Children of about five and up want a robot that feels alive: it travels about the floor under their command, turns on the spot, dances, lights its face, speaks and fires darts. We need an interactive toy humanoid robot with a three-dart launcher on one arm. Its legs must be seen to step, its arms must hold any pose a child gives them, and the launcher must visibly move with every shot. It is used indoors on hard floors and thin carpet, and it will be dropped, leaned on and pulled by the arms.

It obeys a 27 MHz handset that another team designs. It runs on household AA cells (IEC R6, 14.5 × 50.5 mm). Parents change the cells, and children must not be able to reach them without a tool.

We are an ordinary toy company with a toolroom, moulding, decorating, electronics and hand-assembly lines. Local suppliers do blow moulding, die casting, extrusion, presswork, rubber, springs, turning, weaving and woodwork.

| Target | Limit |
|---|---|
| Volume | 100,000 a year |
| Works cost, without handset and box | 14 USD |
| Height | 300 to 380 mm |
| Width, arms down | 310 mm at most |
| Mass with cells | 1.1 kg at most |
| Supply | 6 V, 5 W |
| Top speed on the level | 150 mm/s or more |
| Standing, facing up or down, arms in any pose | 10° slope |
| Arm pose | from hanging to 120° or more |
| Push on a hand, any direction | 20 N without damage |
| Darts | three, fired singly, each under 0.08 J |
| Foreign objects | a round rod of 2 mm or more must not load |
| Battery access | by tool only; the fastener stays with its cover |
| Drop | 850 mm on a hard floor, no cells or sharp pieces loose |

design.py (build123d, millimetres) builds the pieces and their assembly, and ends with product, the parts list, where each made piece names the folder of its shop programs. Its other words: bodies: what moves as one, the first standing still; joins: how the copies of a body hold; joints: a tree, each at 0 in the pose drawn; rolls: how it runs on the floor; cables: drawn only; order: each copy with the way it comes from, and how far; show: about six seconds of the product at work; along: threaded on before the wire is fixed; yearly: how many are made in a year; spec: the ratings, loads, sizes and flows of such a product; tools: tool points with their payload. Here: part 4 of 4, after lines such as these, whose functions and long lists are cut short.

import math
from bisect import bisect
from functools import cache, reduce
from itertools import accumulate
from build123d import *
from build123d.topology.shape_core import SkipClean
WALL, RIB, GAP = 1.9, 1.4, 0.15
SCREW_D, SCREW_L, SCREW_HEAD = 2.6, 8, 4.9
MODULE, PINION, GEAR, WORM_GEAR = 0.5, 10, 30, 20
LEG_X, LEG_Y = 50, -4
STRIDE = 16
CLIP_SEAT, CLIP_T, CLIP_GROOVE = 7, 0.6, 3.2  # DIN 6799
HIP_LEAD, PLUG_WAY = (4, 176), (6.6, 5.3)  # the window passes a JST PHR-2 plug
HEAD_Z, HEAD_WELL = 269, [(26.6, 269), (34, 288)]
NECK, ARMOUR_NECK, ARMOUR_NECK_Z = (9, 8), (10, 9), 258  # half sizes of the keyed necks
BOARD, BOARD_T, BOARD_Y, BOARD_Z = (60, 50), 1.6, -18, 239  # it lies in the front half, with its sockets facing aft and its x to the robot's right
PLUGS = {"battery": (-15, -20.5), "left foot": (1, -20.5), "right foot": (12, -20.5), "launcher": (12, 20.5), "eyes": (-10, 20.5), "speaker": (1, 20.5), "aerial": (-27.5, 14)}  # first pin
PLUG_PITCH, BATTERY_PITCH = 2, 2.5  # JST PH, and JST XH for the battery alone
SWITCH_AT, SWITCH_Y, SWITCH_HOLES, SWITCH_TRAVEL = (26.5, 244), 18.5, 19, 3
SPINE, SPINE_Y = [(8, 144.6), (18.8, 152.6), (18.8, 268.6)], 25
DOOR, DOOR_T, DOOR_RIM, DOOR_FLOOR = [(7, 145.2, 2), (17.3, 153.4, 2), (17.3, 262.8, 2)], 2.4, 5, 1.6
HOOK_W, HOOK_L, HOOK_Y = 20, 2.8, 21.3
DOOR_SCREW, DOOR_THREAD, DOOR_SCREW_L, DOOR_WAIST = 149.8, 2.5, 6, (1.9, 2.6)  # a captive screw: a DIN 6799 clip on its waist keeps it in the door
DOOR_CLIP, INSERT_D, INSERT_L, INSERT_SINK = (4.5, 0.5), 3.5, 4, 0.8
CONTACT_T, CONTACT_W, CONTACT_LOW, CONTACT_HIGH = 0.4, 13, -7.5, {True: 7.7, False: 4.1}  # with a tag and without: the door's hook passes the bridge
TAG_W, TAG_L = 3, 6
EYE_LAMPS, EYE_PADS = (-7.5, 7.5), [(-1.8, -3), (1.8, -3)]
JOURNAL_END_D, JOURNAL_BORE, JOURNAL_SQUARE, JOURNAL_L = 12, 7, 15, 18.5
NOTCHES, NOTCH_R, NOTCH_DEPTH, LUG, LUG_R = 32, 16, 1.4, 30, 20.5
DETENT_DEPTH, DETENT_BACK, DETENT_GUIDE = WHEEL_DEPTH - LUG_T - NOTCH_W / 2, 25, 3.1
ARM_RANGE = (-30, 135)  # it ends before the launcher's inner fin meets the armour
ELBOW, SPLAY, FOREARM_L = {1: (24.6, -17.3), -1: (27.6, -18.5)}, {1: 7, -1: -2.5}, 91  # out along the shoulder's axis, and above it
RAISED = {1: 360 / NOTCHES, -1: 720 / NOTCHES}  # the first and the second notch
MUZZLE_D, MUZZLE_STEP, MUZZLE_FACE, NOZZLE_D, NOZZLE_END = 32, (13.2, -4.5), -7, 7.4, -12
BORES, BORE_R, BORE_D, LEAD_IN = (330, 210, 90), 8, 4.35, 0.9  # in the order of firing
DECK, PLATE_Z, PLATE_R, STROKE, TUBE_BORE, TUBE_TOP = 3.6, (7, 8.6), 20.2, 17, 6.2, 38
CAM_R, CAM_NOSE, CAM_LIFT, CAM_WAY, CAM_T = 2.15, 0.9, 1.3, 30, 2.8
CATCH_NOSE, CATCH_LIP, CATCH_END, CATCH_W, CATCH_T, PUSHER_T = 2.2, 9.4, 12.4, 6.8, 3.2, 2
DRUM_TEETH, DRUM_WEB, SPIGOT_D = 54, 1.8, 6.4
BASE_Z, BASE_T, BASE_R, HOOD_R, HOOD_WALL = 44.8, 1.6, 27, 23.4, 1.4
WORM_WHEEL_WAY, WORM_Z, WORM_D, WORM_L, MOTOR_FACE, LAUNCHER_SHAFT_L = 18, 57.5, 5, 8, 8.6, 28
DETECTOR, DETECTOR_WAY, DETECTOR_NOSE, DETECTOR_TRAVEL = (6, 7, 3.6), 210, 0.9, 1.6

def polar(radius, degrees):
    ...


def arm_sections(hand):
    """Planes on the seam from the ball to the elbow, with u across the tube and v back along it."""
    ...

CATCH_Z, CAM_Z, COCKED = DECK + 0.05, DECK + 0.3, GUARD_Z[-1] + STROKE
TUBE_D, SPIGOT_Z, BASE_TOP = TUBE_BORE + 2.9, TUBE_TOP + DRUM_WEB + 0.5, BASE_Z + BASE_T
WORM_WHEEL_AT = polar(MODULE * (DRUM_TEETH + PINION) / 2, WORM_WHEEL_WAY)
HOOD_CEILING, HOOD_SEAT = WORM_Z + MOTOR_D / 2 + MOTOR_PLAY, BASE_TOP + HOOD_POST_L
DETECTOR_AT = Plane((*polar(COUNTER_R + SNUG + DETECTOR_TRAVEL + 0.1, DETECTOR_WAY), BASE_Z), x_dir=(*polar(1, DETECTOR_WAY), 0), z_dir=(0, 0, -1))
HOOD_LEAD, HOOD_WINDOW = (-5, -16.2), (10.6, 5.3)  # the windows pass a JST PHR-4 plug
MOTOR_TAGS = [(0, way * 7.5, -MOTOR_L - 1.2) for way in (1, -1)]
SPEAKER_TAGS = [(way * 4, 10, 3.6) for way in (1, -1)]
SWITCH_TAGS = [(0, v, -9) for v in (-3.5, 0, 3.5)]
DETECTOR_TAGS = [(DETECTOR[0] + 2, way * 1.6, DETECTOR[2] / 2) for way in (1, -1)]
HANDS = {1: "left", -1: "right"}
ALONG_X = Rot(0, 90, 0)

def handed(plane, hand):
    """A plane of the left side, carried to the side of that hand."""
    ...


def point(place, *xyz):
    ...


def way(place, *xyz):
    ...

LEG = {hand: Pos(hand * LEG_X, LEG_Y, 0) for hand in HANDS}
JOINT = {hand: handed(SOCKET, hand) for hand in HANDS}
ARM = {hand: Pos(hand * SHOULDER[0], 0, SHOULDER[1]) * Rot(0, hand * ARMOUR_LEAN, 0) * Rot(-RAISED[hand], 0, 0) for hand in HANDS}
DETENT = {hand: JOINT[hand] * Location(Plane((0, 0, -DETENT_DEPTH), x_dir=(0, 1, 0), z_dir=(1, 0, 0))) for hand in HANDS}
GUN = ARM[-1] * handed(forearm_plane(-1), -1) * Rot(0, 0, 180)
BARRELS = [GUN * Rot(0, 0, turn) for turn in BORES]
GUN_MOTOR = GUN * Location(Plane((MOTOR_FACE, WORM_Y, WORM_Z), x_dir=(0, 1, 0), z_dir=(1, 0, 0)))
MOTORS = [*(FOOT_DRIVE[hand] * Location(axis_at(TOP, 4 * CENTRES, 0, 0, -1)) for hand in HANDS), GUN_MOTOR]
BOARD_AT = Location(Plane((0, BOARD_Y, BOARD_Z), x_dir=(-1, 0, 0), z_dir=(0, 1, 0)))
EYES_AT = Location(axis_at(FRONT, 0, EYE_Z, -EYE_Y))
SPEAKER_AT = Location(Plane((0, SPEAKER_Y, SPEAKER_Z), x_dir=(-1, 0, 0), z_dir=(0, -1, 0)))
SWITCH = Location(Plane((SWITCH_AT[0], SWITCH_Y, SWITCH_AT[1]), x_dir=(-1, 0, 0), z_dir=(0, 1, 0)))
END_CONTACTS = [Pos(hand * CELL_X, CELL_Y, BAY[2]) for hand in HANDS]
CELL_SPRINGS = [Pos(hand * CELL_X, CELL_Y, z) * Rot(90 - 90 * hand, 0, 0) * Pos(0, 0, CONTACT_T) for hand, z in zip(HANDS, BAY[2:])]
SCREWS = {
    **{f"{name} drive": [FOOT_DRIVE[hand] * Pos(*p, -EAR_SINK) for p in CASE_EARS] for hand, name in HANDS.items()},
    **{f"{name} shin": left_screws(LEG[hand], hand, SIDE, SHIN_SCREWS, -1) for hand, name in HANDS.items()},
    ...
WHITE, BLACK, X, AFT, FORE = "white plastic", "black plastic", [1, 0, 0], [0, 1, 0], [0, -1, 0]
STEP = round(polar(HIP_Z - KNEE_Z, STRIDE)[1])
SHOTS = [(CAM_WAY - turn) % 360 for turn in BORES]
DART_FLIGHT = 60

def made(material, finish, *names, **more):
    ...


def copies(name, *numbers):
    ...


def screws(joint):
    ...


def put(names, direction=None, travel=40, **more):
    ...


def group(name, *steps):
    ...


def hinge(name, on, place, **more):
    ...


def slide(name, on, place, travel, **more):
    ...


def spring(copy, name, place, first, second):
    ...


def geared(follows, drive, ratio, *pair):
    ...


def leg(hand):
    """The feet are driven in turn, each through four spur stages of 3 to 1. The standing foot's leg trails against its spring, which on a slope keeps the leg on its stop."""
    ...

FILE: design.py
def shoulder(hand):
    """The arm is set by hand and clicks from notch to notch."""
    name, n = HANDS[hand], 1 + (hand < 0)
    arm, pawl = f"{name} shoulder", f"{name} detent"
    front, back, panel, arm_front, arm_back = (f"{name.title()} {part}-1" for part in ("armour front", "armour back", "panel", "arm front", "arm back"))
    notched, plunger, coil_copy = (f"{part}-{n}" for part in ("Detent wheel", "Detent", "Detent spring"))
    ends, behind = [round(end - RAISED[hand], 2) for end in ARM_RANGE], way(ARM[hand], *AFT)
    forearm = ["Forearm front-1", "Claw-1", "Forearm back-1"] if hand > 0 else ["Launcher front-1", "@launcher", "Launcher back-1"]
    closing = screws("forearm" if hand > 0 else "launcher")
    carried = forearm if hand > 0 else [*forearm[::2], "Firing cam-1", "Gear base-1", "Gear hood-1", "Motor-3", "Detector switch-1", *screws("hood")]
    return {
        "bodies": {arm: [arm_front, arm_back, notched, *screws(f"{name} arm"), *carried, *closing], pawl: [plunger]},
        "joins": [[panel, front, "glue"]],
        "joints": [hinge(arm, "torso", JOINT[hand] * Rot(90 + 90 * hand, 0, 0), range=ends, holds_by=[plunger, notched]), slide(pawl, "torso", DETENT[hand] * Pos(0, 0, DETENT_BACK), [0, NOTCH_DEPTH])],
        "stops": [{"joint": arm, "at": end, "between": [notched, front]} for end in ends],
        "followers": [{"joint": pawl, "between": [plunger, notched], "toward": -1}],
        "springs": [spring(coil_copy, "detent", DETENT[hand] * Pos(0, 0, DETENT_BACK), pawl, "torso")],
        "order": [
            # The launcher's lead is laid into the open upper arm, and its plug passes the notched wheel.
            group(f"{name} forearm", put(forearm[0]), put(forearm[1], behind, 50), put(arm_front, behind), put(arm_back, behind), put(screws(f"{name} arm"), behind),
                  put(notched, way(JOINT[hand], 0, 0, -1), 20), put(forearm[2], behind, 50), put(closing, behind, 50)),
            group(f"{name} arm", put(front), put(panel, FORE), put(f"@{name} forearm", AFT, 90), put(plunger, path=[way(DETENT[hand], 0, 0, NOTCH_DEPTH + 0.2), [0, 30, 0]]), put(coil_copy, AFT),
                  put(back, AFT, 70), put(screws(f"{name} armour"), AFT, 70))]}


def launcher():
    """The motor turns the drum a third of a turn for each shot; half way, the cam frees that bore's catch."""
    arm, up, down, along_x = "right shoulder", way(GUN, 0, 0, 1), way(GUN, 0, 0, -1), way(GUN, 1, 0, 0)
    numbers = range(1, len(BORES) + 1)
    bores = list(zip(numbers, BARRELS, SHOTS))
    catches, pushers, darts = copies("Catch", *numbers), copies("Pusher", *numbers), [[f"Dart-{n}", f"Dart tip-{n}"] for n in numbers]
    catch_springs, launch_springs = copies("Catch spring", *numbers), copies("Launch spring", *numbers)
    return {
        "bodies": {"drum": ["Muzzle-1", "Barrel block-1", "Drum gear-1", *screws("drum"), *catch_springs, *launch_springs], "worm wheel": ["Worm wheel-1", "Launcher shaft-1", "Motor pinion-3"],
                   "launcher rotor": ["Motor rotor-3", "Worm-1"], "detector": ["Detector plunger-1"],
                   **{f"{part.lower()} {n}": [f"{part}-{n}"] for part in ("Catch", "Pusher") for n in numbers}, **{f"dart {n}": dart for n, dart in zip(numbers, darts)}},
        "joins": [[*pair, "press"] for pair in (("Firing cam-1", "Gear base-1"), ("Launcher shaft-1", "Worm wheel-1"), ("Launcher shaft-1", "Motor pinion-3"), ("Motor rotor-3", "Worm-1"))]
                 + [["Detector switch-1", "Gear base-1", "glue"], ["Muzzle-1", "Barrel block-1", "glue"], *([tip, dart, "overmould"] for dart, tip in darts)],
        "joints": [hinge("drum", arm, GUN * Pos(0, 0, DECK)), hinge("worm wheel", arm, GUN * Pos(*WORM_WHEEL_AT, WORM_Z)), hinge("launcher rotor", arm, GUN_MOTOR),
                   slide("detector", arm, GUN * Location(DETECTOR_AT) * Pos(0, 0, DETECTOR[2] / 2) * ALONG_X, [0, DETECTOR_TRAVEL]),
                   *(slide(f"catch {n}", "drum", place * Pos(BORE_R, 0, CATCH_Z) * ALONG_X, [0, CAM_LIFT + 0.3]) for n, place, _ in bores),
                   *(slide(f"dart {n}", "drum", place * Pos(BORE_R, 0, 0) * Rot(180, 0, 0), [0, DART_FLIGHT], comes_out=True, after={"drum": turn}, holds_by=[f"Catch-{n}", f"Dart-{n}"]) for n, place, turn in bores),
                   *(slide(f"pusher {n}", "drum", place * Pos(BORE_R, 0, COCKED) * Rot(180, 0, 0), [0, STROKE]) for n, place, _ in bores)],
        "stops": [{"joint": f"{part.lower()} {n}", "at": end, "between": [f"{part}-{n}", "Barrel block-1"]} for part, end in (("Pusher", STROKE), ("Catch", 0)) for n in numbers],
        "couples": [geared("worm wheel", "drum", -DRUM_TEETH / PINION, "Motor pinion-3", "Drum gear-1"), geared("launcher rotor", "worm wheel", -WORM_GEAR, "Worm-1", "Worm wheel-1")],
        "followers": [{"joint": "detector", "between": ["Detector plunger-1", "Drum gear-1"], "toward": -1}, *({"joint": f"catch {n}", "between": [f"Catch-{n}", "Firing cam-1"], "toward": -1} for n in numbers),
                      *({"joint": f"pusher {n}", "between": [f"Pusher-{n}", f"Dart-{n}"], "toward": 1} for n in numbers)],
        "springs": [*(spring(f"Catch spring-{n}", "catch", place * Pos(CATCH_END, 0, CATCH_Z + CATCH_T / 2) * ALONG_X, f"catch {n}", "drum") for n, place, _ in bores),
                    *(spring(f"Launch spring-{n}", "launch", place * Pos(BORE_R, 0, COCKED + PUSHER_T), f"pusher {n}", "drum") for n, place, _ in bores)],
        "drives": [{"joint": "drum", "by": ["Motor-3", "Motor rotor-3"], "rated": 0.04, "peak": 0.1, "speed": 500}],
        "order": [
            *(group(f"dart {n}", put(dart), put(tip, down, 15)) for n, (dart, tip) in zip(numbers, darts)),
            group("worm motor", put(["Motor-3", "Motor rotor-3"]), put("Worm-1", along_x, 15)),
            group("worm shaft", put("Launcher shaft-1"), put("Worm wheel-1", up, 20)),
            group("gear base", put("Gear base-1"), put(["Detector switch-1", "Detector plunger-1"], down), put("@worm shaft", up), put("Motor pinion-3", down, 15),
                  put("@worm motor", up), put("Gear hood-1", up), put(screws("hood"), up)),
            group("launcher", put("Barrel block-1"), put(catches, down), put(catch_springs, down), put("Firing cam-1", down, 55), put("Muzzle-1", down), put(pushers, up),
                  put(launch_springs, up), put("Drum gear-1", up), put(screws("drum"), up), put("@gear base", up))],
        "loading": [put(f"@dart {n}", down, 45, aside={catch: way(place, CAM_LIFT, 0, 0)}) for n, catch, place in zip(numbers, catches, BARRELS)]}


def trunk():
    return {
        "bodies": {"torso": ["Torso front-1"], "power switch": ["Power switch slider-1"]},
        "joins": [["Chest plate-1", "Torso front-1", "glue"], ["Belt buckle-1", "Torso front-1", "glue"], ["Visor-1", "Head front-1", "glue"], ["Speaker-1", "Head back-1", "glue"],
                  ["Door insert-1", "Torso back-1", "press"], ["Bridge contact-1", "Torso back-1", "glue"], ["Cell spring-1", "End contact-1", "solder"], ["Cell spring-2", "Bridge contact-1", "solder"]],
        "joints": [slide("power switch", "torso", SWITCH * Rot(-90, 0, 0), [0, SWITCH_TRAVEL], holds_by=["Power switch slider-1", "Power switch-1"])],
        "springs": [spring(f"Cell spring-{n}", "cell", place, "torso", "torso") for n, place in enumerate(CELL_SPRINGS, 1)],
        "stops": [{"joint": "power switch", "at": end, "between": ["Power switch slider-1", "Power switch-1"]} for end in (0, SWITCH_TRAVEL)],
        "order": [
            group("face", put("Head front-1"), put("Visor-1", FORE)),
            group("head", put("Head back-1"), put("Speaker-1", FORE), put("Eye board-1", FORE), put("Eye diffuser-1", FORE), put(screws("eyes"), FORE), put("@face", FORE), put(screws("head"), AFT)),
            group("minus contact", put("End contact-1"), put("Cell spring-1", [0, 0, 1])),
            group("bridge", put("Bridge contact-1"), put("Cell spring-2", [0, 0, -1])),
            group("back", put("Torso back-1"), put("Door insert-1", AFT), put("@minus contact", AFT), put("End contact-2", AFT), put("@bridge", AFT), put(["Power switch-1", "Power switch slider-1"], FORE, 50),
                  put(screws("switch"), FORE, 50)),
            group("door", put("Battery door-1"), put("Door screw-1", AFT), put("Door clip-1", [0, 0, -1], 10))]}


def lead(*stations):
    """One 28 AWG wire through stations (body, point)."""
    points = [Vector(*p) for _, p in stations]
    headings = [((b - p).normalized() if b != p else Vector()) + ((p - a).normalized() if a != p else Vector()) for a, p, b in zip(points[:1] + points, points, points[1:] + points[-1:])]
    return {"d": 0.9, "finish": "red rubber", "through": [[body, [round(v, 2) for v in p], [round(v, 3) for v in h.normalized()]] for (body, _), p, h in zip(stations, points, headings)]}


def on(body, place, *points):
    return [(body, point(place, *p)) for p in points]


def from_plug(name, pin):
    (x, y), pitch = PLUGS[name], BATTERY_PITCH if name == "battery" else PLUG_PITCH
    return on("torso", BOARD_AT, (x + pin * pitch, y, BOARD_T + 0.5), (x + pin * pitch, y, BOARD_T + 8))


def foot_lead(hand, pin):
    name, side, (y, z) = HANDS[hand], 0.6 - 1.2 * pin, HIP_LEAD
    x, v, w = MOTOR_TAGS[pin]
    torso = [(hand * 6 - side - 5, -5, 208), (hand * 8 - side, -6, 190), (hand * 15, LEG_Y + y, z + side * hand), (hand * 27, LEG_Y + y, z + side * hand)]
    thigh = [(hand * -14, y, z + side * hand), (hand * -6 - side, -3, z), (hand * -1 - side, -11, 169), (hand * 3 - side, -15, 145), (hand * 3 - side, -16, 124)]
    shin = [(hand * 3 - side, -18, 103), (hand * 5 - side, -16, 85), (hand * 22, -3 - 2 * side, 58)]
    return lead(*from_plug(f"{name} foot", pin), *on("torso", Pos(), *torso), *on(f"{name} hip", LEG[hand], *thigh), *on(f"{name} knee", LEG[hand], *shin),
                *on(f"{name} knee", MOTORS[hand < 0], (x + 10, 1.3 * v, w - 4), (x + 3, v, w - 3.5), (x, v, w)))


def launcher_lead(pin):
    """Pins 0 and 1 feed the motor, 2 and 3 the detector; the four twist in the shoulder's hollow journal."""
    u, v = polar(0.9, 45 + 90 * pin)
    arm, (x, y) = "right shoulder", HOOD_LEAD
    neck = [(-28, -4 + v, ARMOUR_NECK_Z + u), (-40, v - 2, ARMOUR_NECK_Z + u), (-53, v, ARMOUR_NECK_Z + 4 + u)]
    bend = [station for plane, out in zip(arm_sections(-1), (2, 8, 7)) for station in on(arm, ARM[-1] * handed(plane, -1), (out + u, 0, v))]
    inside = [(-u, -v, FOREARM_L + 2), (-u, -v, FOREARM_L - 6), (x - u, y + 4 - v, HOOD_CEILING + 8), (x - u - 2, y - v, HOOD_CEILING + 1), (x - u - 3, y - v, HOOD_CEILING - 5)]
    tag = (MOTOR_TAGS + DETECTOR_TAGS)[pin]
    if pin < 2:
        end = on(arm, GUN_MOTOR, (-9, tag[1] / 2 + 1, tag[2] + 0.5), tag)
    else:
        end = [*on(arm, GUN, (x - u - 2, y - v, BASE_TOP + 1), (x - u - 4, y - v - 1, BASE_Z - 3)), *on(arm, GUN * Location(DETECTOR_AT), (tag[0] + 1.5, tag[1] - 3, tag[2] + 1.5), tag)]
    return lead(*from_plug("launcher", pin), *on("torso", Pos(), *neck), *on("torso", JOINT[-1], (u, v, -JOURNAL_L - 4)), *on(arm, JOINT[-1], (u, v, -3)), *bend, *on(arm, GUN, *inside), *end)


def torso_leads():
    minus, plus = (on("torso", place, (0, CONTACT_LOW - TAG_L + 1.8, CONTACT_T), (0, CONTACT_LOW - TAG_L - 1, 6)) for place in END_CONTACTS)
    feed, switched = (on("torso", SWITCH, (x, y, z), (x - 2, y, z - 3)) for x, y, z in SWITCH_TAGS[1::-1])
    return [
        lead(*minus, *on("torso", Pos(), (5, 3, 180), (6, 3, 204), (13, -4, 202), (12, -12, 180), (14, -19, 176), (13, -20, 196), (13, -6, 209)), *from_plug("battery", 1)[::-1]),
        lead(*plus, *on("torso", Pos(), (-3, 5, 180), (14, 5, 200), (31, 7, 216), (33, 6, 236)), *feed[::-1]),
        lead(*switched, *on("torso", Pos(), (28, 1, 232), (24, 0, 212), (14, -9, 198), (10, -14, 178), (11, -22, 176), (15, -22, 197), (15, -6, 209)), *from_plug("battery", 0)[::-1]),
        *(lead(*from_plug("speaker", pin), *on("torso", Pos(), (-x / 4 - 1, -3, 262), (-x / 4, 1, HEAD_Z + 1)), *on("torso", SPEAKER_AT, (x, y + 1, z + 5), (x, y, z))) for pin, (x, y, z) in enumerate(SPEAKER_TAGS)),
        *(lead(*from_plug("eyes", pin), *on("torso", Pos(), (4.5 - x / 2, -3, 262), (3 - x / 2, -1, HEAD_Z + 2)), *on("torso", EYES_AT, (x, y - 3, -6), (x, y, 0))) for pin, (x, y) in enumerate(EYE_PADS)),
        lead(*from_plug("aerial", 0), *on("torso", Pos(), (31.5, -9, 240), (28, -11, 218), (19, -24, 208), (10, -29, 192), (12, -28, 174), (0, -28, 158), (-12, -28, 175)),
             *on("torso", SCREWS["aerial"][0], (0, SCREW_HEAD / 2 + 3, 2), (0, SCREW_HEAD / 2, 0.5)))]


PARTS = [trunk(), leg(1), leg(-1), launcher(), shoulder(1), shoulder(-1)]


def gathered(key):
    return [entry for part in PARTS for entry in part.get(key, [])]


product = {
    "name": "Radio-controlled toy humanoid with a three-dart launcher",
    "yearly": 100000,
    "pieces": {
        **made("ABS", WHITE, "Torso front", "Torso back", "Belt buckle", "Battery door", "Head front", "Head back", "Forearm front", "Forearm back", "Launcher front", "Launcher back",
               *(f"{side} {part}" for side in ("Left", "Right") for part in ("thigh outer", "thigh inner", "leg link", "shin outer", "shin inner", "armour front", "armour back", "arm front", "arm back"))),
        **made("ABS", BLACK, "Left thigh pad", "Right thigh pad", "Left panel", "Right panel", "Muzzle", "Barrel block", "Gear base", "Gear hood", "Gear case", "Gear cover"),
        **made("ABS", "#c9cdd2 paint", "Chest plate"),
        **made("ABS", "#3c3d40 plastic", "Claw"),
        **made("PC", "#0d1217 plastic", "Visor"),
        **made("PC", WHITE, "Eye diffuser"),
        **made("acetal (POM)", WHITE, "Motor pinion", "Compound gear", "Axle gear", "Detent wheel", "Detent", "Catch", "Firing cam", "Pusher", "Drum gear", "Worm wheel", "Worm"),
        **made("acetal (POM)", BLACK, "Drive wheel", "Idle wheel"),
        **made("TPE", "black rubber", "Tyre", "Idle tyre"),
        **made("PP", WHITE, "Dart"),
        **made("TPE", WHITE, "Dart tip"),
        **made("cold-heading steel C10C", "nickel", "Knurled axle", "Idler axle", "Gear pin", "Launcher shaft", "Link pin"),
        **made("bolt steel 23MnB4", "nickel", "Hip rod", "Link rod"),
        **made("phosphor bronze", "nickel", "End contact", "Bridge contact"),
        **made("spring steel", "nickel", "Cell spring"),
        **made("spring steel", "steel", "Knee spring", "Detent spring", "Catch spring", "Launch spring"),
        **made("FR4", "green plastic", "Main board", "Eye board"),
        "Screw": {"bought": f"TAPPING {SCREW_D}x{SCREW_L}"},
        "Door screw": {"bought": f"captive pan head screw DIN 7964 M{DOOR_THREAD}x{DOOR_SCREW_L}", "material": "steel", "finish": "zinc steel", "grams": 0.4,
                       "threads": [{"male": True, "d": DOOR_THREAD, "pitch": 0.45, "from": [0, 0, -DOOR_WAIST[1]], "to": [0, 0, -DOOR_SCREW_L]}]},
        "Door clip": {"bought": f"DIN6799 {DOOR_WAIST[0]}"},
        "Door insert": {"bought": f"INSERT M{DOOR_THREAD}x{INSERT_L}"},
        "Hip clip": {"bought": f"DIN6799 {CLIP_GROOVE}"},
        "Cell": {"bought": "CELL AA"},
        **{name: {"bought": "brushed DC motor size 130, 6 V 1.5 W, with knurled shaft and 100 nF capacitor", "material": "steel", "finish": "zinc steel", "grams": grams} for name, grams in (("Motor", 12), ("Motor rotor", 5))},
        **{name: {"bought": "slide switch SPDT 30 V 3 A with detent", "finish": BLACK, "grams": grams} for name, grams in (("Power switch", 1.5), ("Power switch slider", 0.3))},
        **{name: {"bought": "detector switch 12 V 0.1 A with sprung plunger", "finish": BLACK, "grams": grams} for name, grams in (("Detector switch", 0.3), ("Detector plunger", 0.02))},
        "Speaker": {"bought": "speaker 28 mm 32 ohm 0.5 W", "finish": "zinc steel", "grams": 6},
    },
    "bodies": {name: members for part in PARTS for name, members in part["bodies"].items()},
    "joins": gathered("joins"),
    "joints": sorted(gathered("joints"), key=lambda joint: joint["on"] != "torso"),
    **{key: gathered(key) for key in ("stops", "loops", "couples", "followers", "springs", "drives")},
    "rolls": {"along": FORE, "wheels": [[f"{name} {joint}", f"{wheel}-{n}"] for n, name in enumerate(HANDS.values(), 1) for joint, wheel in (("wheel", "Tyre"), ("idler", "Idle tyre"))]},
    "tools": [{"on": "Muzzle-1", "at": point(GUN, 0, 0, NOZZLE_END), "payload_kg": 0.003}],
    # 6 V rail: four AA cells, the slide switch and a 1.5 A resettable fuse; 0.8 A running, 1.3 A when the feet start.
    # 3.3 V rail: a regulator on the main board, 40 mA, for the 27 MHz receiver, the sound memory and the controller, whose program is left out
    # Each motor has one bridge of a DRV8847, held to 0.63 A (55 MPa in the last gear's teeth), and a 0.3 A resettable fuse that opens when it stays blocked.
    # Foot motors: two wires each through hip and knee. Launcher motor: its bridge also brakes it; detector: a controller input; four wires through the right shoulder.
    # Speaker: the fourth bridge; eye lamps: a MOSFET; two wires each through the neck. Aerial: one wire in the chest, its end under a screw. The slide switch stops everything.
    "cables": [*torso_leads(), *(foot_lead(hand, pin) for hand in HANDS for pin in (0, 1)), *(launcher_lead(pin) for pin in range(4))],

    "order": [
        *gathered("order"),
        group("legs", put("@left leg"), put(["Hip rod-1", "Link rod-1"], [-1, 0, 0], 50), put("@right leg", [-1, 0, 0], 50),
              *(step for n, (hand, name) in enumerate(HANDS.items(), 1) for step in (put(f"Hip clip-{n}", path=[[0, 0, -3.9], [hand * 30, 0, 0]]), put(f"{name.title()} thigh pad-1", [hand, 0, 0]), put(screws(f"{name} pad"), [hand, 0, 0])))),
        put("Torso front-1"), put(["Chest plate-1", "Belt buckle-1"], FORE), put("Main board-1", AFT), put(screws("board"), AFT), put(screws("aerial"), AFT, 50),
        # Legs, head and launcher are plugged in while the torso lies open; only the battery lead, which has a loop, crosses to the back.
        put("@legs", AFT, 90), put("@head", AFT, 60), put("@left arm", AFT, 100), put("@right arm", AFT, 120), put("@back", AFT, 60), put(screws("torso"), AFT, 70),
        *(put(cell, AFT) for cell in copies("Cell", 1, 2, 3, 4)),
        put("@door", turn={"at": [0, SPINE_Y - WALL, DOOR[-1][1] + 0.6], "axis": X, "angle": 6}, path=[[0, 0.2, 0.4 - HOOK_L], [0, 20, 0]]), *gathered("loading")],
    # While one foot drives, the other stands and its leg trails; that foot then catches up and goes ahead. With both feet driven the robot glides.
    "show": [
        {"light": True, "seconds": 0.3},
        *(step for n, name in enumerate(2 * list(HANDS.values()), 1) for step in ({"move": {"roll": n * STEP, f"{name} hip": STRIDE}, "seconds": 0.25}, {"move": {f"{name} hip": 0}, "seconds": 0.2})),
        {"move": {"roll": 12 * STEP}, "seconds": 0.8},
        {"move": {"right shoulder": 6 * 360 / NOTCHES, "left shoulder": 6 * 360 / NOTCHES}, "seconds": 1},
        *(step for n, turn in enumerate(SHOTS, 1) for step in ({"move": {"drum": turn}, "seconds": 0.5}, {"move": {f"dart {n}": DART_FLIGHT}, "seconds": 0.2})),
        {"move": {"drum": 360}, "seconds": 0.3}],
    "spec": {"size": [280, None, 340], "grams": 980, "volts": 6, "watts": 5},
}
